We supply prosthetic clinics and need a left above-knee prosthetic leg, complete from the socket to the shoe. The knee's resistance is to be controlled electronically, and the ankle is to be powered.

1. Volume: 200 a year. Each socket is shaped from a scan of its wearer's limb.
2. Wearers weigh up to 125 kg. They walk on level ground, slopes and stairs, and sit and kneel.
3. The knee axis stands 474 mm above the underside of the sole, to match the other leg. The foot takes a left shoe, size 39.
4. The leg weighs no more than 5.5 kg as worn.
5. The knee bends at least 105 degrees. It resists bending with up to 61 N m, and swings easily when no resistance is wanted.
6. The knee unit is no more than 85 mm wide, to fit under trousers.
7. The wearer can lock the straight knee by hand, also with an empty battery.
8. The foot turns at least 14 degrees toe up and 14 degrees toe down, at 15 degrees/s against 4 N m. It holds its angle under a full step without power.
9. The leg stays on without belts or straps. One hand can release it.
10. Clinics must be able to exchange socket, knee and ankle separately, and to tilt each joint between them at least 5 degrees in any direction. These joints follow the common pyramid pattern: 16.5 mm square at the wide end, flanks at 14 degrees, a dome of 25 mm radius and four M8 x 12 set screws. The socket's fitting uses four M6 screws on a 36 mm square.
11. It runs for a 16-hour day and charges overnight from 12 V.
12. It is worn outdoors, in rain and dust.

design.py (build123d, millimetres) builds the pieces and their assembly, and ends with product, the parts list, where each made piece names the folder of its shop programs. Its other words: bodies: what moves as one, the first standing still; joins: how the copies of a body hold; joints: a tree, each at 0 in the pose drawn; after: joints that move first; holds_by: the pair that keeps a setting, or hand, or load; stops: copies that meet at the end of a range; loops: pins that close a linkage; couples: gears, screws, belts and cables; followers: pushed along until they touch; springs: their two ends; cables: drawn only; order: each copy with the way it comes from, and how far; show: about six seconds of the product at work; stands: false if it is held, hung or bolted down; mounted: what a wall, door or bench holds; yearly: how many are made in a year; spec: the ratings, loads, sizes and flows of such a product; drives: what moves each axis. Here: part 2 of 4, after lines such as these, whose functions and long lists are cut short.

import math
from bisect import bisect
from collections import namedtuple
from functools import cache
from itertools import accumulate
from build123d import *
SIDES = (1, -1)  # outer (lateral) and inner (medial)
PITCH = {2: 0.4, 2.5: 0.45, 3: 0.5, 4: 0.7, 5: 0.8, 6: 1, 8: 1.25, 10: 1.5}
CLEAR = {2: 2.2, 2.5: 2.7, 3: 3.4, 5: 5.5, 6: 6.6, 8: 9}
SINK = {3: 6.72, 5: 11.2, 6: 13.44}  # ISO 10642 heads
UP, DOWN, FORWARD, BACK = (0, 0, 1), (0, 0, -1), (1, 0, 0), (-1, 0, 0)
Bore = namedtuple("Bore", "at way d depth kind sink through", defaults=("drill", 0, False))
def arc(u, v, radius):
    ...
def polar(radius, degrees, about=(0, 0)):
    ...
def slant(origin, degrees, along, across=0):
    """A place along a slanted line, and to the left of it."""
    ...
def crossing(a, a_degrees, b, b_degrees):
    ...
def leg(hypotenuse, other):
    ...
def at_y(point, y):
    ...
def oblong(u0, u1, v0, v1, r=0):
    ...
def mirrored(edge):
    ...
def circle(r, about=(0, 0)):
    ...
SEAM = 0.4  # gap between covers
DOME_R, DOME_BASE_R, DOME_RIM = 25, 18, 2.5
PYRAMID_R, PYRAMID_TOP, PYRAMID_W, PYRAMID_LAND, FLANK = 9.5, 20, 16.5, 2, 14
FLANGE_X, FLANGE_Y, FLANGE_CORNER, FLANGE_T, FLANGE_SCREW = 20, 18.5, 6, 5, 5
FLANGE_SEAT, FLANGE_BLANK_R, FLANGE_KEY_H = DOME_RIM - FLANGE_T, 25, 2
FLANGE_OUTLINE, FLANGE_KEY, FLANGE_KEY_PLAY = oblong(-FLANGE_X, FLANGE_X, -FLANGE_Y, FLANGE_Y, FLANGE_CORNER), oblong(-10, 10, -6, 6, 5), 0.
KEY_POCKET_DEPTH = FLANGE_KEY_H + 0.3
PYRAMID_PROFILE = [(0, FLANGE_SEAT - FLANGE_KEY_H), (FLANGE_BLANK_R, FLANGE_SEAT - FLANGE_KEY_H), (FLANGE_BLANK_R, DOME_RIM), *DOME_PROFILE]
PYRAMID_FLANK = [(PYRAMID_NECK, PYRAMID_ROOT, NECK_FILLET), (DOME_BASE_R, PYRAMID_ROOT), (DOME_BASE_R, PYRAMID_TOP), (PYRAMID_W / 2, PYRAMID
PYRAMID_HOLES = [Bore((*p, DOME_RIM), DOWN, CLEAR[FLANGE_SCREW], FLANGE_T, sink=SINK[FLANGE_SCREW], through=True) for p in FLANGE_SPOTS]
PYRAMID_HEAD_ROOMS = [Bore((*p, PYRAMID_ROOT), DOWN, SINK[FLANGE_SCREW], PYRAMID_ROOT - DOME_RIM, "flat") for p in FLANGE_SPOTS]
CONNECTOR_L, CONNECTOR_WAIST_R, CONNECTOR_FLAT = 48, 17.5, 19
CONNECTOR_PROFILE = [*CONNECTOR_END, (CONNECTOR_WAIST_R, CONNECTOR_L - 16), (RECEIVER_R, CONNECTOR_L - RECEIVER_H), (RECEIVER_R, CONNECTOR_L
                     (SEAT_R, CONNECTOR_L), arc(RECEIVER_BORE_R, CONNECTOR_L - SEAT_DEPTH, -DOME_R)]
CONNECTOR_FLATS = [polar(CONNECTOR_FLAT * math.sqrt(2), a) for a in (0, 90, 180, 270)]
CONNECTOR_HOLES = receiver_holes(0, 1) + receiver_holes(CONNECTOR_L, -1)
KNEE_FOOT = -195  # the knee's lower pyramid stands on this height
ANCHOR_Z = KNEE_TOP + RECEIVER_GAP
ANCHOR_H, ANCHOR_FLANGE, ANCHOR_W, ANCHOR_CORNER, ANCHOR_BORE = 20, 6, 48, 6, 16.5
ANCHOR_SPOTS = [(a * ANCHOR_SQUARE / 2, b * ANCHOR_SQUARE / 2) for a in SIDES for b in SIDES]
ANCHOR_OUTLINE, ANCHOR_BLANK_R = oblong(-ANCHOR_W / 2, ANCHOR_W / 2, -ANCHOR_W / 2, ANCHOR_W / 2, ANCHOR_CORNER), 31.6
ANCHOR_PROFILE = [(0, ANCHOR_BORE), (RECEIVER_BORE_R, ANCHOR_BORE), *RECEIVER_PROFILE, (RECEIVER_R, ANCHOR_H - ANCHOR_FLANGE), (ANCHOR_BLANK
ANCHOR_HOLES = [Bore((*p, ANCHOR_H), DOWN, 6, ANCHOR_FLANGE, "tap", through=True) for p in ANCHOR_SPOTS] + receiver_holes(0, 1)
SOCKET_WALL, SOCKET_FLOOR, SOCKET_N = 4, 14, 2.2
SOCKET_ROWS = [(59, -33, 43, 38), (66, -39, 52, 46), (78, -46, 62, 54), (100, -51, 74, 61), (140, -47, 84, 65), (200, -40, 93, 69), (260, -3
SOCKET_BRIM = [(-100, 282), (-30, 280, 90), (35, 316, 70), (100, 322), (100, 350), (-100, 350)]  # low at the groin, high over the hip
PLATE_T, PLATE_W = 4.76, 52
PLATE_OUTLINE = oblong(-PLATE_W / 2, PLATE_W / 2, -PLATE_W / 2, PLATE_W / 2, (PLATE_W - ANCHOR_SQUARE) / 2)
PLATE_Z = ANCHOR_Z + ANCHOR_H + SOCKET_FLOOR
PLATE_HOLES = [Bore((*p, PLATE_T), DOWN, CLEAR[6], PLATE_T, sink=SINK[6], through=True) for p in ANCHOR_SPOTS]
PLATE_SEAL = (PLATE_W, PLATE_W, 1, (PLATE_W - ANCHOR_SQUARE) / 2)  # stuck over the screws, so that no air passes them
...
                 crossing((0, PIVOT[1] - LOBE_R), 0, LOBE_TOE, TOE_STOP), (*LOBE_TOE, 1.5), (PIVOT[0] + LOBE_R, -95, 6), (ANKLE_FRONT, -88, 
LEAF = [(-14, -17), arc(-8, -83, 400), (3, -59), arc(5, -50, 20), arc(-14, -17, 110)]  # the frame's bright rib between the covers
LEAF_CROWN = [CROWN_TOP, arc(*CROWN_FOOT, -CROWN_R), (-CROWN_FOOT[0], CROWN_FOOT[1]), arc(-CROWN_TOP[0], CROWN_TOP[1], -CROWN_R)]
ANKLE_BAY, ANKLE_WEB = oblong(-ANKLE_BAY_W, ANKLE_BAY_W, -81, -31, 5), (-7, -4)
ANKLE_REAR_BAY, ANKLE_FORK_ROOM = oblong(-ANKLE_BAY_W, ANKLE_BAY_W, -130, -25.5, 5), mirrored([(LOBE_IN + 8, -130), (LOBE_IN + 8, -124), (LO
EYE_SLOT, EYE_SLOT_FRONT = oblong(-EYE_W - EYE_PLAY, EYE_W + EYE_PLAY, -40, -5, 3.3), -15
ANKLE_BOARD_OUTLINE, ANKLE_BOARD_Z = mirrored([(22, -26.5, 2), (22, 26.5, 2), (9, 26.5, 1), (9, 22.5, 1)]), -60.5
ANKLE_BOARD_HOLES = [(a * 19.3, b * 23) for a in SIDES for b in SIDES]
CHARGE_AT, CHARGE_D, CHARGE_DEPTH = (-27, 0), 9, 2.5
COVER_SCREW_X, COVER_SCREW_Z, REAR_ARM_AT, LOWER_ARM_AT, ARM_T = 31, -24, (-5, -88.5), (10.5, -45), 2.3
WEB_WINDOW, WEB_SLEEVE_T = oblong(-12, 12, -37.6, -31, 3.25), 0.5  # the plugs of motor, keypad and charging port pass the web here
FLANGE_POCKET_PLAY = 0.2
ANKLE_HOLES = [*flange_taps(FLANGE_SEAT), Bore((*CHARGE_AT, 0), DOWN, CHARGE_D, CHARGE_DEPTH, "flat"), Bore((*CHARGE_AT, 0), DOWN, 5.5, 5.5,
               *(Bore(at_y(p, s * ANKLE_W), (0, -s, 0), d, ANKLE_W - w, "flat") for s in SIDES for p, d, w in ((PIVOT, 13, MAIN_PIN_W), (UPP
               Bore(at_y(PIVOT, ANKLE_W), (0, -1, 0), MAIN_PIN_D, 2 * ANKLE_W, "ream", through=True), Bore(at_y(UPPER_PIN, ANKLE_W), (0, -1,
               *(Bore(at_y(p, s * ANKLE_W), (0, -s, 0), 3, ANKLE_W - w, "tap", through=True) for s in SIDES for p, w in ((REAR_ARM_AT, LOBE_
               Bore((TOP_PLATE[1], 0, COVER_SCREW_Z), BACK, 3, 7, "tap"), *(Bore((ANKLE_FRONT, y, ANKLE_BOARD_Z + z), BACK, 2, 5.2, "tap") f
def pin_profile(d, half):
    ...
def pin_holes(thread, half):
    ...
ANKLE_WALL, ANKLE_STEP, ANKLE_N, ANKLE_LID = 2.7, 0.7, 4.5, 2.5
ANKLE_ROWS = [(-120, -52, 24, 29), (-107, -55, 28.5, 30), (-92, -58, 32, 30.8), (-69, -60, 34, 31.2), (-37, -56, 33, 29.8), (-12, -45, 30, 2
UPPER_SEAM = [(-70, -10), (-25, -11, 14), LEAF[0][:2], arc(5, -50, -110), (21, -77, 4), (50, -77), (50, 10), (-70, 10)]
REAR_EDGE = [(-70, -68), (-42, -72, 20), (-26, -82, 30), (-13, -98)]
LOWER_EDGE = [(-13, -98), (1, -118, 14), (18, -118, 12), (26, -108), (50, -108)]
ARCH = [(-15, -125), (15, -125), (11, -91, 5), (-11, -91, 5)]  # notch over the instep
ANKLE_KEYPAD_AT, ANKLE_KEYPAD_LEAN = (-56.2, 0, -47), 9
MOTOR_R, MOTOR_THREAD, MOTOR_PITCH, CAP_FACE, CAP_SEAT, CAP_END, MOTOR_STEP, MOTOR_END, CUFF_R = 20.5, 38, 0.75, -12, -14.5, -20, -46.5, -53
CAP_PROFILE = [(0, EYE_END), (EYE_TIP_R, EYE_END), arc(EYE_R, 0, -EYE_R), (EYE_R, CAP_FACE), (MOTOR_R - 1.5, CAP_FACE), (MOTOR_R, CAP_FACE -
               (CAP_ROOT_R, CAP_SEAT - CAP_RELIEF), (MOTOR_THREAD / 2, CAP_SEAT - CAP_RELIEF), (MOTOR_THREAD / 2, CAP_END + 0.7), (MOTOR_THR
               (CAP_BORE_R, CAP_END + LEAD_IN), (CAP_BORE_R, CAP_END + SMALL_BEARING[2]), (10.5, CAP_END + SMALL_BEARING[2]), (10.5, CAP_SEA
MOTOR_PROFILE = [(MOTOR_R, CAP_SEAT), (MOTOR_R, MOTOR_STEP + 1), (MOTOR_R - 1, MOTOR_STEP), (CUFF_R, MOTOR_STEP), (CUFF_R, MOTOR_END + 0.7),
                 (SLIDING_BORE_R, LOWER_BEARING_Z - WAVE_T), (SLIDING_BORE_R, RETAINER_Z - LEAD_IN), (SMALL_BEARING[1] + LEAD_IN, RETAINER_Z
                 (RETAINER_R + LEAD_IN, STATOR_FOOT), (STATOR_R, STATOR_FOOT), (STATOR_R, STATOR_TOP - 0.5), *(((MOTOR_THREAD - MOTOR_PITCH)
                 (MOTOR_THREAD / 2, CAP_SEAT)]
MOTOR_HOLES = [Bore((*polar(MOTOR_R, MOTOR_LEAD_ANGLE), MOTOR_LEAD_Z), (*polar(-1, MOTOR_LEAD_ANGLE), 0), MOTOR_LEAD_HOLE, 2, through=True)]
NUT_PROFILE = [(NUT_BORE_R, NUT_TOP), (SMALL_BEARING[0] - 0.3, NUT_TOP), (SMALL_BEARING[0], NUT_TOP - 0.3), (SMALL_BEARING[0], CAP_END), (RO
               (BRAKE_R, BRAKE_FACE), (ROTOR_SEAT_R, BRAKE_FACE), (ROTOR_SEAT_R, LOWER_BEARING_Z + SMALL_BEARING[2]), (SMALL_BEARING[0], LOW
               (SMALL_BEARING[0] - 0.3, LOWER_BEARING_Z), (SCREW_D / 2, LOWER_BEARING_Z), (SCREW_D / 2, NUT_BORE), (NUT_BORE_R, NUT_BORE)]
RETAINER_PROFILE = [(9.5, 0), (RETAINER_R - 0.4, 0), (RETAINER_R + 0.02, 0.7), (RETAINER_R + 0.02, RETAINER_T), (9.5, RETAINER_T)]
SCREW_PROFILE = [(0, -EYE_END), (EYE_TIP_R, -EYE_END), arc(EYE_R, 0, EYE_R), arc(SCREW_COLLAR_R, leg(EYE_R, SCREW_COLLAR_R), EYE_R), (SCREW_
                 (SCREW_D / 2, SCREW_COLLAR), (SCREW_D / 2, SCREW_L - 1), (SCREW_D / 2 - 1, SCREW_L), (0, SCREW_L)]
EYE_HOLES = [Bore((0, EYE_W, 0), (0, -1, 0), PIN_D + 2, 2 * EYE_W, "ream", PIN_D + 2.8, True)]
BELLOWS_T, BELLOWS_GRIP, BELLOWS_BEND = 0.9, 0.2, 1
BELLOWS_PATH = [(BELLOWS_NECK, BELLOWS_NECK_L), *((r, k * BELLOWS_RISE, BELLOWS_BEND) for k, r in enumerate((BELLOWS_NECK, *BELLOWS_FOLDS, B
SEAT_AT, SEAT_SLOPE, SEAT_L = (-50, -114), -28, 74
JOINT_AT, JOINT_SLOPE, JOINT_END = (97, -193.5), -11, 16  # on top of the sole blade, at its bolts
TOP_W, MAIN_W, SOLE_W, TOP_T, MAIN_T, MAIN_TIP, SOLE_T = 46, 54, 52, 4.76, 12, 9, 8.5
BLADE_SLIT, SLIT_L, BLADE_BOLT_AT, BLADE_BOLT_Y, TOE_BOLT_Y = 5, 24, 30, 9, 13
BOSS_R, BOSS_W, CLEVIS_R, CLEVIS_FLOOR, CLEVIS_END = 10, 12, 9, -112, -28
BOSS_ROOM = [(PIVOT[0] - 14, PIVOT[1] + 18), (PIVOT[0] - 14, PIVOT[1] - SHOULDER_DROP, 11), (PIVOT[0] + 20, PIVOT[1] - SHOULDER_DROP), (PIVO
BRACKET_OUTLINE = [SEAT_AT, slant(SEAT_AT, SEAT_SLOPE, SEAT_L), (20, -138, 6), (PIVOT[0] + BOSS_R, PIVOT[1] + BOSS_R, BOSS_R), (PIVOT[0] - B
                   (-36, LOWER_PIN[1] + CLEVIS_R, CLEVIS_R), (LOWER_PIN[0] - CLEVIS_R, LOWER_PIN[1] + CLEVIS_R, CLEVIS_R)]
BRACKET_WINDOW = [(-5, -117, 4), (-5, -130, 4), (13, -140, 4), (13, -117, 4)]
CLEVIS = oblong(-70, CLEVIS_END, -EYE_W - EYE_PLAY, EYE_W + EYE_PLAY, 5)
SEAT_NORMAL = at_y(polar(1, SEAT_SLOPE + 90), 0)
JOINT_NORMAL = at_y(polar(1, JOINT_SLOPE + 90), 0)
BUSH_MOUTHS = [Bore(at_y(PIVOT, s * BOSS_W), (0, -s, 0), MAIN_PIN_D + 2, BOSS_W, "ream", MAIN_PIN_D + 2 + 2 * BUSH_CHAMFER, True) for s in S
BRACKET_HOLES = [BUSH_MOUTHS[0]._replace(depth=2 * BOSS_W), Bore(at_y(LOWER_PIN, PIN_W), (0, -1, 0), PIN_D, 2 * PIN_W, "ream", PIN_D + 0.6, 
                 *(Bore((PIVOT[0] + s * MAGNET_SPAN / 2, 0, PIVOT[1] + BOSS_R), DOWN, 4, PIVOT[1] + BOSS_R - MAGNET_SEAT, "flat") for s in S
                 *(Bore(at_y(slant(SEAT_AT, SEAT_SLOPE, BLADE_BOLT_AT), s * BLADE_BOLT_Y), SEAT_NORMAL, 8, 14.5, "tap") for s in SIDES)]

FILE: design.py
def upper_blade_path(under_seat, over_joint, radius, beyond=0):
    start, end = slant(SEAT_AT, SEAT_SLOPE, -beyond, -under_seat), slant(JOINT_AT, JOINT_SLOPE, JOINT_END + beyond, over_joint)
    return [start, (*crossing(start, SEAT_SLOPE, end, JOINT_SLOPE), radius), end]


def heading(a, b):
    return math.degrees(math.atan2(b[1] - a[1], b[0] - a[0]))


# side: the outline seen from the side, which runs past both ends; heel, toe: the ends of its chord; ends: corner radii there
Blade = namedtuple("Blade", "side heel toe width ends")
BEND_R, TOP_ENDS = 80, (14, 9)
TOP_PATH = upper_blade_path(TOP_T / 2, MAIN_TIP + TOP_T / 2, BEND_R - TOP_T / 2)
MAIN_BLADE = Blade(upper_blade_path(TOP_T, MAIN_TIP, BEND_R, 3) + upper_blade_path(TOP_T + MAIN_T, 0, 70, 3)[::-1], *upper_blade_path(TOP_T + MAIN_T / 2, 0, 0)[::2], MAIN_W, (24, 9))
SOLE_PATH = [(-74, -172.3), (-6, -170, 70), (*slant(JOINT_AT, JOINT_SLOPE, -56, -SOLE_T / 2), 70), (*slant(JOINT_AT, JOINT_SLOPE, 25, -SOLE_T / 2), 42), (150, -196)]
SOLE_RUN = [polar(3, heading(*SOLE_PATH[1::-1]), SOLE_PATH[0]), *SOLE_PATH[1:-1], polar(3, heading(*SOLE_PATH[-2:]), SOLE_PATH[-1])]


def heel_wedge_outline():
    """Between the crest of the sole blade and the main blade."""
    heel, crest, ball = SOLE_PATH[:3]
    rise, fall = heading(heel, crest), heading(crest, ball)
    centre, r = slant(crest, (rise + fall) / 2, 0, -crest[2] / math.cos(math.radians(rise - fall) / 2)), crest[2] + SOLE_T / 2 - WEDGE_GRIP
    back, front = polar(r, 90 + rise - 2, centre), polar(r, 90 + fall, centre)
    under = slant(SEAT_AT, SEAT_SLOPE, 0, -TOP_T - MAIN_T)
    return [back, arc(*front, -r), *(crossing(p, 90, under, SEAT_SLOPE) for p in (front, back))]


WEDGE_T, WEDGE_Y, WEDGE_GRIP = 20, 12, 0.3  # two rubber wedges prop the heel's leaf
WEDGE_OUTLINE = heel_wedge_outline()

# ---- Shoe and foot shell. Rows: along the foot, bottom, top, half width, height of the widest line, middle
LAST_ROWS = [(-85, -176, -150, 8, -165, 0), (-82, -180, -132, 17, -165, 0), (-74, -182, -100, 26, -163, 0), (-60, -183, -82, 32, -160, 0), (-30, -184, -78, 35, -160, 0), (0, -187, -80, 36, -163, 0),
             (22, -191, -91, 38, -170, 0), (38, -196, -109, 40, -177, 0), (56, -202, -129, 42, -185, 1), (82, -208, -149, 45, -193, 2), (110, -210, -164, 44, -196, 2), (138, -208, -172, 37, -195, 2),
             (155, -202, -176, 26, -191, 2), (163, -197, -181, 13, -189, 2)]
SOLE_ROWS = [(-90, -186, -174, 4, -181, 0), (-88.5, -193, -160, 13, -181, 0), (-84, -199, -150, 23, -182, 0), (-75, -204, -145, 31, -184, 0), (-58, -207, -145, 36, -188, 0), (-28, -208, -145, 38, -190, 0),
             (5, -207, -150, 39, -190, 0), (38, -212, -160, 43, -197, 0), (76, -220, -170, 48, -206, 2), (112, -221, -175, 47, -208, 2), (141, -215, -173, 40, -203, 2), (158, -207, -172, 28, -196, 2),
             (165.5, -200, -176, 16, -191, 2), (168, -193, -184, 5, -189, 2)]
WELT = [(-100, -163), (-72, -172, 25), (0, -174, 120), (72, -197, 140), (146, -199, 50), (164, -182), (185, -180)]
SHOE_COLLAR = [(-100, -99), (-59, -99, 8), (-34, -120, 30), (13, -144, 10), (28, -129, 10), (29, -106), (70, -106), (70, -60), (-100, -60)]
HEEL_TAB, TREAD_PITCH = (-85, -71, -102, -98, 1.9), 8
KNIT_T, SHOE_GRIP, SHELL_T, SHELL_TOP = 2, 0.3, 2.6, -122
SHELL_OUT = KNIT_T - SHOE_GRIP
SHELL_LIP, SHELL_POCKET = 8, 26  # heel and toe are moulded round the sole blade's ends, with a ledge over each
VAMP_SEAM = [(30, -130), (-8, -176)]  # where the smooth heel meets the open knit

# ---- Sockets on the boards, in each board's own plane
KNEE_PLUGS = {"coil": (6.8, 26), "reader": (-7, 26), "gauges": (0, -31)}
KNEE_REAR_PLUGS = {"battery": (0.5, -23), "keypad": (-10.3, -23), "charger": (10, -23)}
ANKLE_PLUGS = {"motor": (13.5, 15.8), "battery": (-0.6, 16.3), "keypad": (-11.2, 17.5), "charger": (-18.5, 16.3), "sensor": (0, -22)}
PLUG_H = 5.7


# ======== Sketches, holes and lofts

def segments(points, closed=True):
    """An outline as (start, end, radius) pieces; radius 0 is a line."""
    spots, out = [Vector(*p[:2]) for p in points], []
    for k, p in enumerate(points):
        here = spots[k]
        if len(p) == 3 and p[2]:
            a, b = (spots[k - 1] - here).normalized(), (spots[(k + 1) % len(spots)] - here).normalized()
            back = p[2] / math.tan(math.radians(a.get_angle(b)) / 2)
            out += [(here + a * back, 0), (here + b * back, math.copysign(p[2], b.cross(a).Z))]
        else:
            out.append((here, p[3] if len(p) == 4 else 0))
    pairs = zip(out, out[1:] + out[:1] * closed)
    return [((a.X, a.Y), (b.X, b.Y), r) for (a, _), (b, r) in pairs if (a - b).length > 1e-6]


def arc_middle(a, b, radius):
    half = math.dist(a, b) / 2
    rise = math.copysign(abs(radius) - leg(max(abs(radius), half), half), radius)
    return slant(a, math.degrees(math.atan2(b[1] - a[1], b[0] - a[0])), half, -rise)


def sketch(points, plane=Plane.XZ):
    edges = [Edge.make_three_point_arc(a, arc_middle(a, b, r), b) if r else Edge.make_line(a, b) for a, b, r in segments(points)]
    return plane * Face(Wire(edges))


def slab(axis, outline, low, high, grow=0):
    """An outline drawn out along an axis: "x" takes (y, z), "y" takes (x, z), "z" takes (x, y)."""
    plane = {"x": Plane.YZ.offset(low), "y": Plane.XZ.offset(-low), "z": Plane.XY.offset(low)}[axis]
    face = sketch(outline, plane)
    if grow:
        face = Face(face.outer_wire().offset_2d(grow))
    return Solid.extrude(face, Vector(*(high - low if a == axis else 0 for a in "xyz")))


def strip(path, thickness):
    """The outline of a band of even thickness along a path with rounded corners."""
    heads = [math.degrees(math.atan2(b[1] - a[1], b[0] - a[0])) for a, b in zip(path, path[1:])]
    sides = []
    for off in (-thickness / 2, thickness / 2):
        row = [slant(path[0], heads[0], 0, off)]
        for p, before, after in zip(path[1:], heads, heads[1:]):
            turn = (after - before + 180) % 360 - 180
            row.append((*slant(p, before + turn / 2, 0, off / math.cos(math.radians(turn / 2))), p[2] - math.copysign(1, turn) * off))
        sides.append(row + [slant(path[-1], heads[-1], 0, off)])
    return sides[0] + sides[1][::-1]


def ring(inner, outer, low, high):
    return sketch(oblong(inner, outer, low, high))


def pilot(hole):
    """Diameter and depth of the drill that comes before a tap or reamer."""
    if hole.kind == "tap":
        return round(hole.d - PITCH[hole.d] + 0.001, 2 if hole.d < 3 else 1), hole.depth + 1.6 * PITCH[hole.d]
    return (round(hole.d - 0.2, 1), hole.depth + 0.6) if hole.kind == "ream" else (hole.d, hole.depth)


def cutters(holes):
    """The room of each hole, with its pilot, drill point and countersink."""
    out = []
    for hole in holes:
        r, (small, deep) = hole.d / 2, pilot(hole)
        mouth = [(0, 0), (hole.sink / 2, 0), (r, hole.sink / 2 - r)] if hole.sink else [(0, 0), (r, 0)]
        point = small / 2 / math.tan(math.radians(59))
        floor = [(0, hole.depth)] if hole.through or hole.kind == "flat" else [(small / 2, hole.depth), (small / 2, deep), (0, deep + point)]
        out.append(Plane(hole.at, z_dir=hole.way) * Solid.revolve(sketch([*mouth, (r, hole.depth), *floor]), 360, Axis.Z))
    return out


def section(axis, at, y, half, low, high, mid, powers):
    """A full oval across an axis: half wide in y, from low to high the other way. A power of 2 is an ellipse, 6 nearly square."""
    spot = (lambda u, v: Vector(at, u, v)) if axis == "x" else (lambda u, v: Vector(v, u, at))
    edges = []
    for rise, power in zip((high - mid, low - mid), powers):
        turns = [k * math.pi / 200 for k in range(201)]
        fine = [spot(y + half * math.copysign(abs(math.cos(t)) ** (2 / power), math.cos(t)), mid + rise * (math.sin(t) ** (2 / power) if 0 < k < 200 else 0)) for k, t in enumerate(turns)]
        run = [0, *accumulate((b - a).length for a, b in zip(fine, fine[1:]))]
        steps = [(bisect(run, s := run[-1] * k / 12) - 1, s) for k in range(1, 12)]
        points = [fine[0], *(fine[i] + (fine[i + 1] - fine[i]) * ((s - run[i]) / (run[i + 1] - run[i])) for i, s in steps), fine[-1]]
        ways = [(spot(0, way * rise) - spot(0, 0)).normalized() * (run[-1] / 12) for way in (1, -1)]
        edges.append(Edge.make_spline(points, ways, parameters=list(range(13)), scale=False))
    return Wire(edges)


def even(rows, count):
    """Rows at even steps, on curves that pass through the given ones and never overshoot them."""
    steps = [math.hypot(b[0] - a[0], max(abs(v - u) for u, v in zip(a[1:5], b[1:5]))) for a, b in zip(rows, rows[1:])]
    rates = [[(v - u) / h for u, v in zip(a, b)] for a, b, h in zip(rows, rows[1:], steps)]
    slopes = [rates[0], *([2 * p * q / (p + q) if p * q > 0 else 0 for p, q in zip(a, b)] for a, b in zip(rates, rates[1:])), rates[-1]]
    out = []
    for i in range(count):
        s, k = i * sum(steps) / (count - 1), 0
        while k < len(steps) - 1 and s > steps[k]:
            s, k = s - steps[k], k + 1
        t, h = s / steps[k], steps[k]
        out.append([(1 + 2 * t) * (1 - t) ** 2 * a + t * (1 - t) ** 2 * h * p + t * t * (3 - 2 * t) * b + t * t * (t - 1) * h * q for a, b, p, q in zip(rows[k], rows[k + 1], slopes[k], slopes[k + 1])])
    return out


def upright(rows, count):
    """A smooth solid through rows (height, back, front, half width, power)."""
    return Solid.make_loft([section("z", z, 0, half, back, front, (back + front) / 2, (n, n)) for z, back, front, half, n in even(rows, count)])


def inset(rows, wall, n):
    return [(z, back + wall, front - wall, half - wall, n) for z, back, front, half in rows]


def row_at(rows, place):
    k = min(max(bisect([r[0] for r in rows], place), 1), len(rows) - 1)
    return tuple(a + (b - a) * (place - rows[k - 1][0]) / (rows[k][0] - rows[k - 1][0]) for a, b in zip(rows[k - 1], rows[k]))


@cache
def knee_form(wall=0):
    r, w = HEAD_R - wall, HEAD_W - wall
    head = [(z := r * math.sin(math.radians(a)), -leg(r, z), leg(r, z), w * (1 - (z / r) ** 4) ** 0.25, KNEE_N - a / 80) for a in (3, 18, 33, 48, 62, 74, 83)]
    shin = inset(KNEE_ROWS, wall, KNEE_N)
    return upright([(shin[0][0] + wall, *shin[0][1:]), *shin[1:], *head], 38)


@cache
def ankle_form(wall=0):
    rows = inset(ANKLE_ROWS, wall, ANKLE_N)
    return upright([(rows[0][0] - wall, *rows[0][1:]), *rows[1:-1], row_at(rows, rows[-1][0] - ANKLE_LID * wall / ANKLE_WALL)], 14)


@cache
def foot_form(wall=0):
    """The shoe's last, less a wall."""
    ends = lambda x: max(0, min(1, (-50 - x) / 22)) - max(0, min(1, (x - 130) / 28))
    rows = [(x + wall * ends(x), low + wall, high - wall, half - wall, mid, y) for x, low, high, half, mid, y in LAST_ROWS]
    return Solid.make_loft([section("x", x, y, half, low, high, mid, (2.3, 4)) for x, low, high, half, mid, y in even(rows, 34)])


@cache
def knee_shell():
    return knee_form() - knee_form(KNEE_WALL)


@cache
def ankle_shell(step):
    return ankle_form(step) - ankle_form(ANKLE_WALL)


def largest(shape):
    return max(shape.solids(), key=lambda solid: solid.volume)


def throat():
    return slab("z", [(-60, -THROAT_W), *((FLANGE_X + THROAT_PLAY, s * THROAT_W, FLANGE_CORNER + THROAT_PLAY) for s in (-1, 1)), (-60, THROAT_W)], THROAT_FOOT, 50)


def valve_plane():
    return Plane(VALVE_AT, x_dir=Vector(VALVE_WAY).cross(Vector(1, 0, -0.3)), z_dir=VALVE_WAY)


def keypad_plane(at, lean):
    return Plane(at, x_dir=(0, 1, 0), z_dir=at_y(polar(1, 180 - lean), 0))


def keypad_block(plane, grow, low, high):
    return plane * slab("z", oblong(-KEYPAD[0] / 2 - grow, KEYPAD[0] / 2 + grow, -KEYPAD[1] / 2 - grow, KEYPAD[1] / 2 + grow, 4 + grow), low, high)


def keypad_room(plane):
    """The keypad's recess and the hole for its tail and plug."""
    return [keypad_block(plane, 0.3, 0, 6), plane * slab("z", circle(KEYPAD_HOLE / 2), -6, 1)]


# ======== Socket and valve

def socket_inside(less=0):
    """Rows of the socket's inside, drawn in by so much."""
    rows = [*inset(SOCKET_BOWL, less, SOCKET_N), *inset(SOCKET_ROWS[4:], SOCKET_WALL + less, SOCKET_N)]
    return [*rows[:-1], row_at(rows, 330)]


def make_socket():  # printed from the limb's scan and sealed with lacquer
    with BuildPart() as socket:
        add(upright(inset(SOCKET_ROWS, 0, SOCKET_N), 24))
        add(valve_plane() * Solid.make_cylinder(VALVE_SEAT_R + 3, VALVE_DEPTH, Plane.XY.offset(-VALVE_DEPTH)))
        add(upright(socket_inside(), 24), mode=Mode.SUBTRACT)
        add(slab("x", SOCKET_BRIM, -120, 120), mode=Mode.SUBTRACT)
        add([slab("z", ANCHOR_OUTLINE, ANCHOR_Z, ANCHOR_Z + ANCHOR_H, 0.3), slab("z", PLATE_OUTLINE, PLATE_Z, SOCKET_END + 1, 0.3)], mode=Mode.SUBTRACT)
        add(valve_plane() * Solid.make_cone(VALVE_SEAT_R + 0.5, VALVE_SEAT_R + 12.5, 10), mode=Mode.SUBTRACT)
        add(cutters([Bore(VALVE_AT, -Vector(VALVE_WAY), 2 * VALVE_SLEEVE_R, 16, through=True), *(Bore((*p, PLATE_Z), DOWN, 2 * SPACER_R + 0.3, SOCKET_FLOOR, through=True) for p in ANCHOR_SPOTS)]), mode=Mode.SUBTRACT)
    return socket.part


def make_liner():
    ring_rows, inner = even(socket_inside(-LINER_GRIP), 24), socket_inside(LINER_PLAY + LINER_WALL)
    with BuildPart() as liner:
        add(upright(socket_inside(LINER_PLAY), 24))
        add(upright([row_at(ring_rows, LINER_SEAL_Z + z) for z in (-4, 4)], 2))  # the seal ring, which presses on the socket's wall
        add(upright([*((row[0] + LINER_CAP * share, *row[1:]) for row, share in zip(inner, (1, 0.8, 0.4))), *inner[3:-1], row_at(inner, 335)], 22), mode=Mode.SUBTRACT)
    return liner.part


def make_anchor():
    with BuildPart() as anchor:
        revolve(sketch(ANCHOR_PROFILE), Axis.Z)
        add(slab("z", ANCHOR_OUTLINE, 0, ANCHOR_H), mode=Mode.INTERSECT)
        add(cutters(ANCHOR_HOLES), mode=Mode.SUBTRACT)
    return anchor.part


def make_socket_plate():
    with BuildPart() as plate:
        extrude(sketch(PLATE_OUTLINE, Plane.XY), amount=PLATE_T)
        add(cutters(PLATE_HOLES), mode=Mode.SUBTRACT)
    return plate.part


def make_plate_seal():
    return block(*PLATE_SEAL)


def turned(profile, holes=()):
    with BuildPart() as piece:
        revolve(sketch(profile), Axis.Z)
        if holes:
            add(cutters(holes), mode=Mode.SUBTRACT)
    return piece.part


def coil_spring(sizes):
    return turned(oblong(sizes["outer"] / 2 - sizes["wire"], sizes["outer"] / 2, 0, sizes["fitted_length"]))


def make_valve_seat():
    return turned(VALVE_SEAT_PROFILE)


def make_valve_body():
    with BuildPart() as body:
        revolve(sketch(VALVE_BODY_PROFILE), Axis.Z)
        with BuildSketch(Plane.XY.offset(VALVE_TOP)):
            with PolarLocations(VALVE_GRIP_AT, 2):
                Circle(VALVE_GRIP_R)
        extrude(amount=-VALVE_GRIP_DEPTH, mode=Mode.SUBTRACT)
        add(cutters(VALVE_VENTS + VALVE_OUTLET), mode=Mode.SUBTRACT)
    return body.part


def make_valve_button():
    return turned(BUTTON_PROFILE, BUTTON_HOLES)


def make_valve_poppet():
    return turned(POPPET_PROFILE)


def make_valve_spring():
    return coil_spring(VALVE_SPRING)


# ======== Pyramid joints

def flanks():
    return [Rot(0, 0, a) * slab("y", PYRAMID_FLANK, -DOME_BASE_R, DOME_BASE_R) for a in (0, 90, 180, 270)]


def key_pocket(seat):
    return slab("z", FLANGE_KEY, seat - KEY_POCKET_DEPTH, seat, FLANGE_KEY_PLAY)


def make_pyramid():
    with BuildPart() as pyramid:
        revolve(sketch(PYRAMID_PROFILE), Axis.Z)
        add(slab("z", FLANGE_OUTLINE, FLANGE_SEAT, PYRAMID_TOP) + slab("z", FLANGE_KEY, FLANGE_SEAT - FLANGE_KEY_H, FLANGE_SEAT), mode=Mode.INTERSECT)
        add(flanks(), mode=Mode.SUBTRACT)
        add(cutters(PYRAMID_HOLES + PYRAMID_HEAD_ROOMS), mode=Mode.SUBTRACT)
    return pyramid.part


def make_connector():
    with BuildPart() as connector:
        revolve(sketch(CONNECTOR_PROFILE), Axis.Z)
        add(slab("z", CONNECTOR_FLATS, 0, CONNECTOR_L), mode=Mode.INTERSECT)
        add(cutters(CONNECTOR_HOLES), mode=Mode.SUBTRACT)
    return connector.part


def make_load_sensor():
    with BuildPart() as sensor:
        revolve(sketch(SENSOR_PROFILE), Axis.Z)
        add(slab("z", SENSOR_OUTLINE, SENSOR_END, SENSOR_WAIST[0]) + slab("z", circle(DOME_BASE_R + 1), SENSOR_WAIST[0], PYRAMID_TOP), mode=Mode.INTERSECT)
        add(flanks(), mode=Mode.SUBTRACT)
        add(cutters(SENSOR_HOLES), mode=Mode.SUBTRACT)
    return sensor.part


# ======== Knee brake

def make_brake_housing():
    bore = [(SPLINE_ROOT, STACK), (SEAL_R, STACK), (SEAL_R, BEARING_FLOOR - SEAL_LEAD_IN[1]), (SEAL_R + SEAL_LEAD_IN[0], BEARING_FLOOR), (BEARING_OUT - SEAT_GRIP, BEARING_FLOOR),
            (BEARING_OUT - SEAT_GRIP, HOUSING_W - LEAD_IN), (BEARING_OUT + LEAD_IN, HOUSING_W), (0, HOUSING_W)]
    with BuildPart() as housing:
        extrude(sketch(HOUSING_OUTLINE), amount=HOUSING_W, both=True)
        add(slab("z", FLANGE_OUTLINE, LEDGE, HOUSING_TOP))
        add(key_pocket(HOUSING_TOP), mode=Mode.SUBTRACT)
        revolve(sketch([*bore, *((r, -y) for r, y in bore[::-1])], Plane.XY), Axis.Y, mode=Mode.SUBTRACT)
        add(Rot(0, LOCK_LEAN, 0) * slab("z", LOCK_NOTCH, -NOSE_R, LOCK_NOTCH_FLOOR), mode=Mode.SUBTRACT)
        add(cutters(HOUSING_HOLES + PORT_MOUTHS + PORT_HOLES), mode=Mode.SUBTRACT)
    return housing.part

def make_core():
    with BuildPart() as core:
        revolve(sketch(core_profile()), Axis.Z)
        with BuildSketch(Plane.XY.offset(CORE_SHOULDER), Plane.XY.offset(-CORE_END)):
            Circle(CORE_R + 1)
            RectangleRounded(SQUARE - SQUARE_PLAY, SQUARE - SQUARE_PLAY, SQUARE_CORNER, mode=Mode.SUBTRACT)
        extrude(amount=CORE_END - CORE_SHOULDER, mode=Mode.SUBTRACT)
        add(cutters(CORE_HOLES), mode=Mode.SUBTRACT)
    return core.part


def make_nut_plate():
    return turned(nut_plate_profile(), NUT_PLATE_HOLES)


def make_collar():
    with BuildPart() as collar:
        revolve(sketch(COLLAR_PROFILE), Axis.Z)
        with BuildSketch(Plane.XY.offset(COLLAR_END)):
            with PolarLocations(FLUTE_AT, FLUTES):
                Circle(FLUTE_R)
        extrude(amount=STACK - COLLAR_END, mode=Mode.SUBTRACT)
        add(cutters(COLLAR_HOLES), mode=Mode.SUBTRACT)
    return collar.part


def washer(inner, outer, thickness):
    with BuildPart() as piece:
        with BuildSketch():
            Circle(outer)
            Circle(inner, mode=Mode.SUBTRACT)
        extrude(amount=thickness)
    return piece.part


def make_inner_blade():
    with BuildPart() as blade:
        with BuildSketch():
            Circle(CHAMBER_OUT)
            Circle(BLADE_BORE_R, mode=Mode.SUBTRACT)
            with PolarLocations(FLUTE_AT, FLUTES):
                Circle(FLUTE_R - FLUTE_PLAY)
        extrude(amount=BLADE_T)
    return blade.part


def make_blade_spacer():
    return washer(BLADE_BORE_R, CHAMBER_IN, SPACER_T)


def make_outer_blade():
    with BuildPart() as blade:
        with BuildSketch():
            Circle(OUTER_RIM_R)
            with PolarLocations(SPLINE_AT, SPLINES, SPLINE_ANGLES[0]):
                Circle(TOOTH_R)
            Circle(OUTER_BORE_R, mode=Mode.SUBTRACT)
        extrude(amount=BLADE_T)
    return blade.part


def make_seal_shim():
    return washer(*SHIM_RADII, SHIM_T)


def make_extension_spring():
    spot = lambda p, y=SPIRAL_Y: Vector(at_y(p, y))
    edges, angle = [], SPIRAL_START
    for k, (centre, turn) in enumerate(zip(SPIRAL_CENTRES, SPIRAL_TURNS)):
        edges.append(Edge.make_three_point_arc(*(spot(polar(SPIRAL_R + k * SPIRAL_STEP, angle + f * turn, centre)) for f in (0, 0.5, 1))))
        angle += turn
    for end, way, leg_at, s in ((edges[0] @ 0, -(edges[0] % 0), SPIRAL_INNER, -1), (edges[-1] @ 1, edges[-1] % 1, SPIRAL_OUTER, 1)):
        knee = spot(leg_at, SPIRAL_Y + s * SPIRAL_BEND)
        edges += [Edge.make_tangent_arc(end, way, knee), Edge.make_line(knee, knee + Vector(0, s * SPIRAL_LEG, 0))]
    path = Wire(edges)
    with BuildPart() as spring:
        with BuildSketch(Plane(path @ 0, z_dir=path % 0)):
            Circle(SPIRAL_WIRE / 2)
        sweep(path=path)
    return spring.part


# ======== Knee frame and lock

def lead_way():
    return [slant(p, heading(*LEAD_WAY), 0, s * LEAD_WAY_W / 2) for p, s in zip([*LEAD_WAY, *LEAD_WAY[::-1]], (-1, -1, 1, 1))]


def side_mount(side):
    spigot = [(0, CORE_SHOULDER), (SPIGOT_ROOM_R, CORE_SHOULDER), (SPIGOT_ROOM_R, BEARING_FLOOR), (BEARING_IN - LEAD_IN, BEARING_FLOOR), (BEARING_IN, BEARING_FLOOR + LEAD_IN), (BEARING_IN, HOUSING_W),
              (SPIGOT_SHOULDER_R, HOUSING_W), (SPIGOT_SHOULDER_R, MOUNT_IN), (0, MOUNT_IN)]
    with BuildPart() as mount:
        add(slab("y", MOUNT_OUTLINE, side * MOUNT_IN, side * MOUNT_OUT))
        revolve(sketch([(r, side * y) for r, y in spigot], Plane.XY), Axis.Y)
        add(slab("y", SQUARE_SOCKET, 0, side * SOCKET_DEEP), mode=Mode.SUBTRACT)
        chamfer([edge for edge in mount.edges() if abs(edge.center().Y - side * CORE_SHOULDER) < 1e-6 and math.hypot((edge @ 0).X, (edge @ 0).Z) < CORE_R], LEAD_IN)
        if side > 0:
            add(slab("y", lead_way(), MOUNT_OUT - LEAD_WAY_DEPTH, MOUNT_OUT), mode=Mode.SUBTRACT)
        add(cutters(mount_holes(side)), mode=Mode.SUBTRACT)
    return mount.part


def make_outer_mount():
    return side_mount(1)


def make_inner_mount():
    return side_mount(-1)


def make_shin_frame():
    with BuildPart() as frame:
        extrude(sketch(FRAME_OUTLINE), amount=MOUNT_IN, both=True)
        extrude(sketch(STOP_OUTLINE), amount=STOP_W, both=True)
        add(slab("x", mirrored([(FRAME_W, FRAME_FOOT), (FRAME_W, LAND_LOW), (MOUNT_IN, LAND_LOW), (MOUNT_IN, LAND_HIGH), (HORN_W, LAND_HIGH), (HORN_W, 0)]), -HEAD_R, HEAD_R), mode=Mode.INTERSECT)
        add([slab("x", PACK_BAY, -HEAD_R, WEB_BACK), slab("x", BAY, BOARD_SEAT, HEAD_R), slab("x", PLUG_WINDOW, -HEAD_R, HEAD_R)], mode=Mode.SUBTRACT)
        add(slab("z", circle(SENSOR_PILOT_R), FRAME_FOOT, FRAME_FOOT + KEY_POCKET_DEPTH), mode=Mode.SUBTRACT)
        add(slab("x", BAY_WELL, WEB_FRONT, HEAD_R), mode=Mode.SUBTRACT)
        add(slab("x", HOOK_ROOM, -HEAD_R, HEAD_R), mode=Mode.SUBTRACT)
        add(cutters(FRAME_HOLES), mode=Mode.SUBTRACT)
    return frame.part


def make_lock_hook():
    with BuildPart() as hook:
        extrude(sketch(HOOK_OUTLINE), amount=HOOK_T / 2, both=True)
        add(cutters(HOOK_HOLES), mode=Mode.SUBTRACT)
    return hook.part


def make_lock_toggle():
    return turned(TOGGLE_PROFILE, TOGGLE_HOLES)


def make_lock_button():
    return turned(TOGGLE_BUTTON_PROFILE)


def make_lock_spring():
    return coil_spring(HOOK_SPRING)


def block(length, width, height, corner=1):
    with BuildPart() as piece:
        with BuildSketch():
            RectangleRounded(length, width, corner)
        extrude(amount=height)
    return piece.part


def make_bumper():
    return block(*BUMPER)


def make_foam_pad():
    return block(*FOAM_PAD)


# ======== Knee covers

def pad_blank(grow=0, thickness=PAD_T):
    face = [(-PAD_W, 50), (-PAD_W, PAD_FOOT, 16), (PAD_W, PAD_FOOT, 16), (PAD_W, 50)]
    return largest(slab("y", strip(PAD_PATH, thickness), -HEAD_W, HEAD_W) & slab("x", face, 0, 50, grow))


def make_knee_pad():
    view = Plane((0, 0, 0), x_dir=(0, 1, 0), z_dir=at_y(polar(1, PAD_PULL), 0))
    half = PAD_GRAIN / 2
    spots = [(u * half, v * half) for u in range(-7, 8) for v in range(-19, 9) if (u + v) % 2]
    dimples = [view * slab("z", [polar(half - 0.7, a, p) for a in (0, 90, 180, 270)], 0, 50) for p in spots]
    skin = strip(PAD_PATH, PAD_T + 1)[:len(PAD_PATH)] + strip(PAD_PATH, PAD_T - 2 * PAD_GRAIN_DEPTH)[len(PAD_PATH):]
    with BuildPart() as pad:
        add(pad_blank())
        add(Compound(dimples).cut(slab("y", [*skin[len(PAD_PATH):], (-20, 0), (-20, PAD_FOOT)], -HEAD_W, HEAD_W)).solids(), mode=Mode.SUBTRACT)  # diamond grain
    return pad.part


def make_knee_front_cover():
    with BuildPart() as cover:
        add(largest(knee_shell() & slab("y", FRONT_SEAM, -50, 50, -SEAM)))
        add([slab("x", circle(4.5, p), FRAME_FRONT, FRONT_SCREW_X + 0.8) for p in FRONT_SCREWS])
        add([slab("x", oblong(-8, 8, -170, -164), 24, 27.2), slab("x", oblong(-8, 8, -178, -164), 23, 24.6)])  # tongue behind the side covers
        add([throat(), pad_blank(0.3)], mode=Mode.SUBTRACT)
        add(cutters([Bore((FRONT_SCREW_X, *p), BACK, CLEAR[3], 7, sink=SINK[3], through=True) for p in FRONT_SCREWS]), mode=Mode.SUBTRACT)
        add(cutters([Bore((FRONT_SCREW_X, *p), FORWARD, SINK[3], 3, through=True) for p in FRONT_SCREWS]), mode=Mode.SUBTRACT)
    return cover.part


@cache
def make_knee_outer_cover():
    hinge = Axis(at_y(SCOOP[0], SCOOP_Y), at_y(polar(1, heading(*SCOOP[:2])), 0))
    scoop = slab("y", SCOOP, SCOOP_Y, SCOOP_Y + 6).rotate(hinge, -math.degrees(math.atan(SCOOP_SLOPE)))
    screws = [p for p in REAR_SCREWS if p[0] > 0]
    with BuildPart() as cover:
        add(largest((knee_shell() & slab("y", oblong(-50, 50, -200, 50), SEAM / 2, 50)).cut(slab("y", FRONT_SEAM, -50, 50), slab("y", REAR_SEAM, -50, 50))))
        add(throat(), mode=Mode.SUBTRACT)
        inside = [*(slab("x", oblong(y - 4.5, 50, z - 4.5, z + 4.5), -FRAME_X - TAB_T, -FRAME_X) for y, z in screws), slab("y", circle(4.5, PEG_AT), MOUNT_OUT, 50)]
        add([largest(tab & knee_form(KNEE_WALL / 2)) for tab in inside])
        add(slab("y", circle(PEG_D / 2 - 0.15, PEG_AT), MOUNT_OUT - 3.5, MOUNT_OUT))
        add(scoop, mode=Mode.SUBTRACT)
        add(cutters([Bore(at_y(TOGGLE_AT, 40), (0, -1, 0), TOGGLE_WELL, 10, through=True), Bore((0, 0, KNEE_FOOT), UP, 2 * DOME_BASE_R + 1, 6, through=True), *DRAINS,
                     *(Bore((-FRAME_X, *p), BACK, CLEAR[3], TAB_T, through=True) for p in screws)]), mode=Mode.SUBTRACT)
    return Part([largest(cover.part)])


def make_knee_inner_cover():
    with BuildPart() as cover:
        add(make_knee_outer_cover())
        mirror(about=Plane.XZ, mode=Mode.REPLACE)
    return cover.part


def make_knee_rear_cover():
    keypad = keypad_plane(KNEE_KEYPAD_AT, 0)
    foam = WEB_BACK - KNEE_PACK[1] - 0.75 * FOAM_PAD[2]
    with BuildPart() as cover:
        add(largest(knee_shell() & slab("y", REAR_SEAM, -50, 50, -SEAM)))
        inside = [*(slab("x", circle(4.5, p), -50, -FRAME_X - TAB_T) for p in REAR_SCREWS), *(slab("x", oblong(s * 8, s * 10, KNEE_PACK_Z - 15, KNEE_PACK_Z + 15), -50, foam) for s in SIDES),
                  slab("x", circle(8, KNEE_CHARGE_AT[1:]), -50, KNEE_CHARGE_AT[0] + CHARGE_WALL), keypad_block(keypad, 2.5, -2.5, 6)]
        add([largest(boss & knee_form(KNEE_WALL / 2)) for boss in inside])
        add(keypad_room(keypad), mode=Mode.SUBTRACT)
        add(cutters([*(Bore((REAR_SCREW_X, *p), BACK, 6.2, 20, through=True) for p in REAR_SCREWS), *(Bore((REAR_SCREW_X, *p), FORWARD, CLEAR[3], 4, through=True) for p in REAR_SCREWS),
                     Bore(KNEE_CHARGE_AT, BACK, 11.5, 5, through=True), Bore(KNEE_CHARGE_AT, FORWARD, CHARGE_D + 0.2, CHARGE_DEPTH, "flat"), Bore(KNEE_CHARGE_AT, FORWARD, 5.5, 5.5, through=True)]), mode=Mode.SUBTRACT)
    return cover.part


# ======== Ankle

def make_ankle_frame():
    with BuildPart() as frame:
        extrude(sketch(ANKLE_OUTLINE), amount=ANKLE_W, both=True)
        add((slab("z", circle(HEAD_R + 10), ANKLE_BLOCK, 0) - slab("z", oblong(*TOP_PLATE), ANKLE_BLOCK, 0)), mode=Mode.SUBTRACT)
        add(slab("y", LEAF, -40, 40) & slab("x", LEAF_CROWN, -40, 40))
        add(slab("x", ANKLE_BAY, ANKLE_WEB[1], 40), mode=Mode.SUBTRACT)
        add(slab("x", ANKLE_REAR_BAY, -40, ANKLE_WEB[0]), mode=Mode.SUBTRACT)
        add(slab("x", ANKLE_FORK_ROOM, -40, 40), mode=Mode.SUBTRACT)
        add(slab("x", EYE_SLOT, -40, EYE_SLOT_FRONT), mode=Mode.SUBTRACT)
        add([slab("x", WEB_WINDOW, *ANKLE_WEB), slab("z", FLANGE_OUTLINE, FLANGE_SEAT, 0, FLANGE_POCKET_PLAY), key_pocket(FLANGE_SEAT)], mode=Mode.SUBTRACT)
        add(cutters(ANKLE_HOLES), mode=Mode.SUBTRACT)
    return frame.part


def make_foot_bracket():
    with BuildPart() as bracket:
        extrude(sketch(BRACKET_OUTLINE), amount=PIN_W, both=True)
        extrude(sketch(BRACKET_WINDOW), amount=PIN_W, both=True, mode=Mode.SUBTRACT)
        add([slab("y", BOSS_ROOM, s * BOSS_W, s * PIN_W) for s in SIDES], mode=Mode.SUBTRACT)
        add(slab("z", CLEVIS, CLEVIS_FLOOR, 0), mode=Mode.SUBTRACT)
        add(cutters(BRACKET_HOLES + BUSH_MOUTHS[1:]), mode=Mode.SUBTRACT)
    return bracket.part


def make_main_pin():
    return turned(pin_profile(MAIN_PIN_D, MAIN_PIN_W), pin_holes(MAIN_PIN_SCREW, MAIN_PIN_W))


def make_actuator_pin():
    return turned(pin_profile(PIN_D, PIN_W), pin_holes(PIN_SCREW, PIN_W))


def eyed(profile, foot):
    """A turned piece whose ball end is milled to an eye."""
    with BuildPart() as piece:
        revolve(sketch(profile), Axis.Z)
        add([slab("y", oblong(-2 * EYE_R, 2 * EYE_R, foot, EYE_R), s * EYE_W, s * 2 * EYE_R) for s in SIDES], mode=Mode.SUBTRACT)
        add(cutters(EYE_HOLES), mode=Mode.SUBTRACT)
    return piece.part


def make_motor_cap():
    return eyed(CAP_PROFILE, CAP_FACE)


def make_lead_screw():
    return eyed(SCREW_PROFILE, -EYE_R)


def make_motor_housing():
    return turned(MOTOR_PROFILE, MOTOR_HOLES)


def make_rotor_nut():
    return turned(NUT_PROFILE)


def make_retainer():
    return turned(RETAINER_PROFILE)


def make_bellows():
    return turned(strip(BELLOWS_PATH, BELLOWS_T))


def cover_arm(at, root, side):
    """An arm that lies on the frame's side under the next cover, with its screw hole."""
    way, length = heading(at, root), math.dist(at, root)
    blade = [(*slant(at, way, -4.5, -4.5), 4.4), slant(at, way, length + 3, -4.5), slant(at, way, length + 3, 4.5), (*slant(at, way, -4.5, 4.5), 4.4)]
    post = largest(slab("y", circle(2.8, root), side * ANKLE_W, side * 40) & ankle_form((ANKLE_WALL + ANKLE_STEP) / 2))
    arm = slab("y", blade, side * ANKLE_W, side * (ANKLE_W + ARM_T)) + post
    return arm.cut(*cutters([Bore(at_y(at, side * (ANKLE_W + ARM_T)), (0, -side, 0), CLEAR[3], ARM_T, sink=SINK[3], through=True)]))


def make_ankle_upper_cover():
    with BuildPart() as cover:
        add(largest(ankle_shell(0) & slab("y", UPPER_SEAM, -50, 50, -SEAM)))
        add(slab("x", circle(4.5, (0, COVER_SCREW_Z)), TOP_PLATE[1] + 0.1, TOP_PLATE[1] + 5))
        add(slab("z", oblong(*TOP_PLATE), -10, 0, 0.25), mode=Mode.SUBTRACT)
        add(cutters([Bore((COVER_SCREW_X, 0, COVER_SCREW_Z), BACK, CLEAR[3], 7, sink=SINK[3], through=True), Bore((COVER_SCREW_X, 0, COVER_SCREW_Z), FORWARD, SINK[3], 3, through=True)]), mode=Mode.SUBTRACT)
    return cover.part


def make_ankle_rear_cover():
    keypad = keypad_plane(ANKLE_KEYPAD_AT, ANKLE_KEYPAD_LEAN)
    outline = [*REAR_EDGE, LEAF[1][:2], arc(*LEAF[0], -LEAF[1][3]), UPPER_SEAM[1], UPPER_SEAM[0]]
    with BuildPart() as cover:
        add(largest(ankle_shell(ANKLE_STEP) & slab("y", outline, -50, 50, -SEAM / 2)))
        add([cover_arm(REAR_ARM_AT, (-20, -83), s) for s in SIDES])
        add(keypad_room(keypad), mode=Mode.SUBTRACT)
    return cover.part


def make_ankle_lower_cover():
    outline = [*LOWER_EDGE, UPPER_SEAM[5], UPPER_SEAM[4], UPPER_SEAM[3][:2], arc(*LEAF[2], -LEAF[3][3]), LEAF[1][:2]]
    with BuildPart() as cover:
        add(largest(ankle_shell(ANKLE_STEP) & slab("y", outline, -50, 50, -SEAM / 2)))
        add([cover_arm(LOWER_ARM_AT, (10.5, -68), s) for s in SIDES])
        add(slab("x", ARCH, PIVOT[0], 50), mode=Mode.SUBTRACT)
    return cover.part


# ======== Foot

def blade_bolts(under_seat, at_seat, over_joint, at_joint):
    """The bolt holes of an upper leaf, from its upper face; at_seat and at_joint are its thicknesses."""
    return [hole for s in SIDES for hole in (Bore(at_y(slant(SEAT_AT, SEAT_SLOPE, BLADE_BOLT_AT, -under_seat), s * BLADE_BOLT_Y), -Vector(SEAT_NORMAL), CLEAR[8], at_seat, through=True),
                                             Bore(at_y(slant(JOINT_AT, JOINT_SLOPE, 0, over_joint), s * TOE_BOLT_Y), -Vector(JOINT_NORMAL), CLEAR[6], at_joint, through=True))]


TOP_HOLES, MAIN_HOLES = blade_bolts(0, TOP_T, MAIN_TIP + TOP_T, TOP_T), blade_bolts(TOP_T, MAIN_T, MAIN_TIP, MAIN_TIP)
SOLE_HOLES = [Bore(at_y(JOINT_AT, s * TOE_BOLT_Y), -Vector(JOINT_NORMAL), 6, SOLE_T, "tap", through=True) for s in SIDES]
SOLE_BLADE = Blade(strip(SOLE_RUN, SOLE_T), SOLE_PATH[0], SOLE_PATH[-1], SOLE_W, (24, 20))
TOE_SLIT = oblong(math.dist(SOLE_BLADE.heel, SOLE_BLADE.toe) - SLIT_L, 250, -BLADE_SLIT / 2, BLADE_SLIT / 2, BLADE_SLIT / 2 - 0.1)


def blade_plan(blade):
    """A milled leaf seen square to its chord, from the heel."""
    length, half, (heel, toe) = math.dist(blade.heel, blade.toe), blade.width / 2, blade.ends
    return [(0, -half, heel), (length, -half, toe), (length, half, toe), (0, half, heel)]


def on_chord(blade, outline, grow=0):
    return Pos(at_y(blade.heel, 0)) * Rot(0, -heading(blade.heel, blade.toe), 0) * slab("z", outline, -40, 40, grow)


def make_top_blade():
    with BuildPart() as leaf:
        extrude(sketch(strip(TOP_PATH, TOP_T)), amount=TOP_W / 2, both=True)
        for end, radius in zip(TOP_PATH[::2], TOP_ENDS):
            fillet([e for e in leaf.edges() if abs(e.length - TOP_T) < 0.01 and math.dist((e.center().X, e.center().Z), end) < 0.01], radius)
        add(cutters(TOP_HOLES), mode=Mode.SUBTRACT)
    return leaf.part

def make_main_blade():
    with BuildPart() as leaf:
        extrude(sketch(MAIN_BLADE.side), amount=MAIN_W, both=True)
        add(on_chord(MAIN_BLADE, blade_plan(MAIN_BLADE)), mode=Mode.INTERSECT)
        add(cutters(MAIN_HOLES), mode=Mode.SUBTRACT)
    return leaf.part


def make_sole_blade():
    with BuildPart() as leaf:
        extrude(sketch(SOLE_BLADE.side), amount=SOLE_W, both=True)
        add(on_chord(SOLE_BLADE, blade_plan(SOLE_BLADE)), mode=Mode.INTERSECT)
        add([on_chord(SOLE_BLADE, TOE_SLIT), *cutters(SOLE_HOLES)], mode=Mode.SUBTRACT)
    return leaf.part


def make_heel_wedge():
    with BuildPart() as wedge:
        extrude(sketch(WEDGE_OUTLINE, Plane.XY), amount=WEDGE_T, dir=UP)
    return wedge.part


def shell_room():
    """The room inside the foot shell, with a pocket that grips the sole blade's outline at each end."""
    room, top = foot_form(SHELL_OUT + SHELL_T), SOLE_T / 2
    for end, near in (SOLE_PATH[:2], SOLE_PATH[:-3:-1]):
        corners = ((-SHELL_POCKET, -20), (20, -20), (20, top + SHELL_T), (-SHELL_LIP, top + SHELL_T), (-SHELL_LIP, top - 1), (-SHELL_POCKET, top - 1))
        room -= slab("y", [slant(end, heading(near, end), along, math.copysign(1, end[0]) * high) for along, high in corners], -50, 50)
    return room + (slab("y", strip(SOLE_RUN, SOLE_T - 2 * SHOE_GRIP), -SOLE_W, SOLE_W) & on_chord(SOLE_BLADE, blade_plan(SOLE_BLADE), -SHOE_GRIP))


def make_foot_shell():
    with BuildPart() as shell:
        add(foot_form(SHELL_OUT))
        add(shell_room(), mode=Mode.SUBTRACT)
        split(bisect_by=Plane.XY.offset(SHELL_TOP), keep=Keep.BOTTOM)
    return shell.part


def under_welt():
    return slab("y", [*WELT, (WELT[-1][0], -240), (WELT[0][0], -240)], -70, 70)


def make_shoe_upper():
    with BuildPart() as upper:
        add(foot_form())
        add(slab("y", oblong(*HEEL_TAB), -7, 7))
        add(foot_form(KNIT_T), mode=Mode.SUBTRACT)
        add(slab("y", strip(VAMP_SEAM, 1), -70, 70) - foot_form(KNIT_T / 3), mode=Mode.SUBTRACT)
        add([under_welt(), slab("y", [SHOE_COLLAR[0][:1] + (HEEL_TAB[3] + 1,), (HEEL_TAB[1] + 1, HEEL_TAB[3] + 1), *SHOE_COLLAR[1:]], -70, 70)], mode=Mode.SUBTRACT)
    return upper.part


def make_shoe_sole():
    with BuildPart() as sole:
        add(Solid.make_loft([section("x", x, y, half, low, high, mid, (4, 5)) for x, low, high, half, mid, y in even(SOLE_ROWS, 28)]))
        add(under_welt(), mode=Mode.INTERSECT)
        add(foot_form(KNIT_T), mode=Mode.SUBTRACT)
        add([slab("y", oblong(x - 1, x + 1, -240, row_at(SOLE_ROWS, x)[1] + 2.5), -70, 70) for x in range(-72, 156, TREAD_PITCH)], mode=Mode.SUBTRACT)
    return sole.part


# ======== Boards

def bare_board(outline, holes, screw):
    with BuildPart() as board:
        extrude(sketch(outline, Plane.XY), amount=BOARD_T, dir=UP)
        add(cutters([Bore((*p, 0), UP, CLEAR[screw], BOARD_T, through=True) for p in holes]), mode=Mode.SUBTRACT)
    return board.part


def make_knee_board():
    return bare_board(KNEE_BOARD_OUTLINE, KNEE_BOARD_HOLES, 2.5)


def make_ankle_board():
    return bare_board(ANKLE_BOARD_OUTLINE, ANKLE_BOARD_HOLES, 2)


# ======== Bought pieces

BUTTON_HEAD = {5: (9.5, 2.75, 3), 6: (10.5, 3.3, 4), 8: (14, 4.4, 5)}  # ISO 7380: across, high, key
CAP_HEAD = {2: (3.8, 1.5), 2.5: (4.5, 2), 3: (5.5, 2.5), 5: (8.5, 4)}  # ISO 4762: across, key
SUNK_KEY = {3: 2, 5: 3, 6: 4}  # ISO 10642


def screw(d, length, head, key, key_depth):
    tip = min(0.12 * d, 0.6)
    with BuildPart() as piece:
        revolve(sketch([(0, -length), (d / 2 - tip, -length), (d / 2, tip - length), *head, (0, head[-1][1])]), Axis.Z)
        with BuildSketch(Plane.XY.offset(head[-1][1])):
            RegularPolygon(key / 2, 6, major_radius=False)
        extrude(amount=-key_depth, mode=Mode.SUBTRACT)
    return piece.part


def make_sunk_screw(d, length):
    return screw(d, length, [(d / 2, (d - SINK[d]) / 2), (SINK[d] / 2, 0)], SUNK_KEY[d], 0.44 * d)


def make_button_screw(d, length):
    across, high, key = BUTTON_HEAD[d]
    return screw(d, length, [(d / 2, 0), (across / 2, 0), (across / 2, 0.15 * high), arc(0.62 * key, high, 0.6 * across)], key, 0.6 * high)


def make_cap_screw(d, length):
    across, key = CAP_HEAD[d]
    return screw(d, length, [(d / 2, 0), (across / 2, 0), (across / 2, 0.9 * d), (across / 2 - 0.1 * d, d)], key, 0.55 * d)


def make_set_screw(d, length):
    return screw(d, length, [(d / 2, 0)], d / 2, 0.39 * length)


def make_dowel(d, length):
    return turned([(0, 0), (d / 2 - 0.5, 0), (d / 2, 0.5), (d / 2, length - 0.5), (d / 2 - 0.5, length), (0, length)])


def make_o_ring(bore, cord):
    with BuildPart() as piece:
        Torus((bore + cord) / 2, cord / 2)
    return piece.part


def make_bearing_outer():
    return turned([(23.9, 0), (BEARING_OUT - 0.3, 0), (BEARING_OUT, 0.3), (BEARING_OUT, BEARING_W - 0.3), (BEARING_OUT - 0.3, BEARING_W), (23.9, BEARING_W)])


def make_bearing_inner():
    return turned([(BEARING_IN, 0), (22.1, 0), (22.1, 2), (23.85, 2), (23.85, BEARING_W - 2), (22.1, BEARING_W - 2), (22.1, BEARING_W), (BEARING_IN, BEARING_W)])


def make_rotary_seal():  # a PTFE jacket whose hollow holds a spring and grease
    inner, outer = CHAMBER_OUT - LIP_GRIP, SEAL_R + LIP_GRIP
    return turned([(inner, 0), (inner + 0.4, 0), (inner + 0.4, SEAL_W - 0.8), (outer - 0.4, SEAL_W - 0.8), (outer - 0.4, 0), (outer, 0), (outer, SEAL_W), (inner, SEAL_W)])


def make_coil():
    return washer(CORE_R + 0.05, COIL_R, COIL_W)


def make_duckbill():
    return turned([(0.9, -DUCKBILL_FLANGE_T), (DUCKBILL_FLANGE_R, -DUCKBILL_FLANGE_T), (DUCKBILL_FLANGE_R, 0), (DUCKBILL_R, 0), (DUCKBILL_R, 2), (0.5, DUCKBILL_L), (0.1, DUCKBILL_L), (0.9, 2)])


def make_web_sleeve():
    with BuildPart() as sleeve:
        add(slab("x", WEB_WINDOW, *ANKLE_WEB, 0.1))
        add(slab("x", WEB_WINDOW, *ANKLE_WEB, -WEB_SLEEVE_T), mode=Mode.SUBTRACT)
    return sleeve.part


BALL_PLUNGER_D = PLUNGER_D  # thread, M
BALL_PLUNGER_L = 14  # body length, without the nose
BALL_PLUNGER_NOSE = 3.5  # ball diameter
BALL_PLUNGER_S = 1  # stroke; the nose stands out as far
BALL_PLUNGER_SLOT = 1  # screwdriver slot's width; 0 with a hexagon socket
BALL_PLUNGER_HEX = 0  # hexagon socket across flats; 0 with a slot
BALL_PLUNGER_DEEP = 1.2  # depth of the slot or socket


def make_ball_plunger_body():
    r = BALL_PLUNGER_NOSE / 2
    lip = 0.12 * r
    mouth = math.sqrt(r * r - max(0, r - BALL_PLUNGER_S - lip) ** 2) + 0.02
    with BuildPart() as body:
        with Locations((0, 0, -BALL_PLUNGER_L / 2)):
            Cylinder(BALL_PLUNGER_D / 2, BALL_PLUNGER_L)
        chamfer(body.edges().filter_by(GeomType.CIRCLE), 0.08 * BALL_PLUNGER_D)
        with Locations((0, 0, -lip / 2)):
            Cylinder(mouth, lip, mode=Mode.SUBTRACT)  # rolled in, keeps the ball
        with Locations((0, 0, -lip - 0.3 * BALL_PLUNGER_L)):
            Cylinder(r + 0.05, 0.6 * BALL_PLUNGER_L, mode=Mode.SUBTRACT)  # room for the spring
        if BALL_PLUNGER_SLOT:
            with Locations((0, 0, BALL_PLUNGER_DEEP / 2 - BALL_PLUNGER_L)):
                Box(2 * BALL_PLUNGER_D, BALL_PLUNGER_SLOT, BALL_PLUNGER_DEEP, mode=Mode.SUBTRACT)
        else:
            with BuildSketch(Plane.XY.offset(-BALL_PLUNGER_L)):
                RegularPolygon(BALL_PLUNGER_HEX / 2, 6, major_radius=False)
            extrude(amount=BALL_PLUNGER_DEEP, mode=Mode.SUBTRACT)
    return body.part


def make_ball_plunger_ball():
    with BuildPart() as ball:
        with Locations((0, 0, BALL_PLUNGER_S - BALL_PLUNGER_NOSE / 2)):
            Sphere(BALL_PLUNGER_NOSE / 2)
    return ball.part


def make_strain_gauge():
    with BuildPart() as gauge:
        revolve(ring(SENSOR_WAIST_R, SENSOR_WAIST_R + GAUGE_T, -GAUGE_L / 2, GAUGE_L / 2), Axis.Z, 40)
    return gauge.part


def make_knee_pack():
    with BuildPart() as pack:
        with BuildSketch():
            SlotOverall(*KNEE_PACK[:2])
        extrude(amount=KNEE_PACK[2] / 2, both=True)
    return pack.part


def make_keypad():
    with BuildPart() as keypad:
        add(block(*KEYPAD, 4))
        with Locations((0, -5, KEYPAD[2])):
            Cylinder(4.5, 1.2)
        with Locations((0, 7, KEYPAD[2])), GridLocations(4, 0, 3, 1):
            Cylinder(1, 0.6)
    return keypad.part
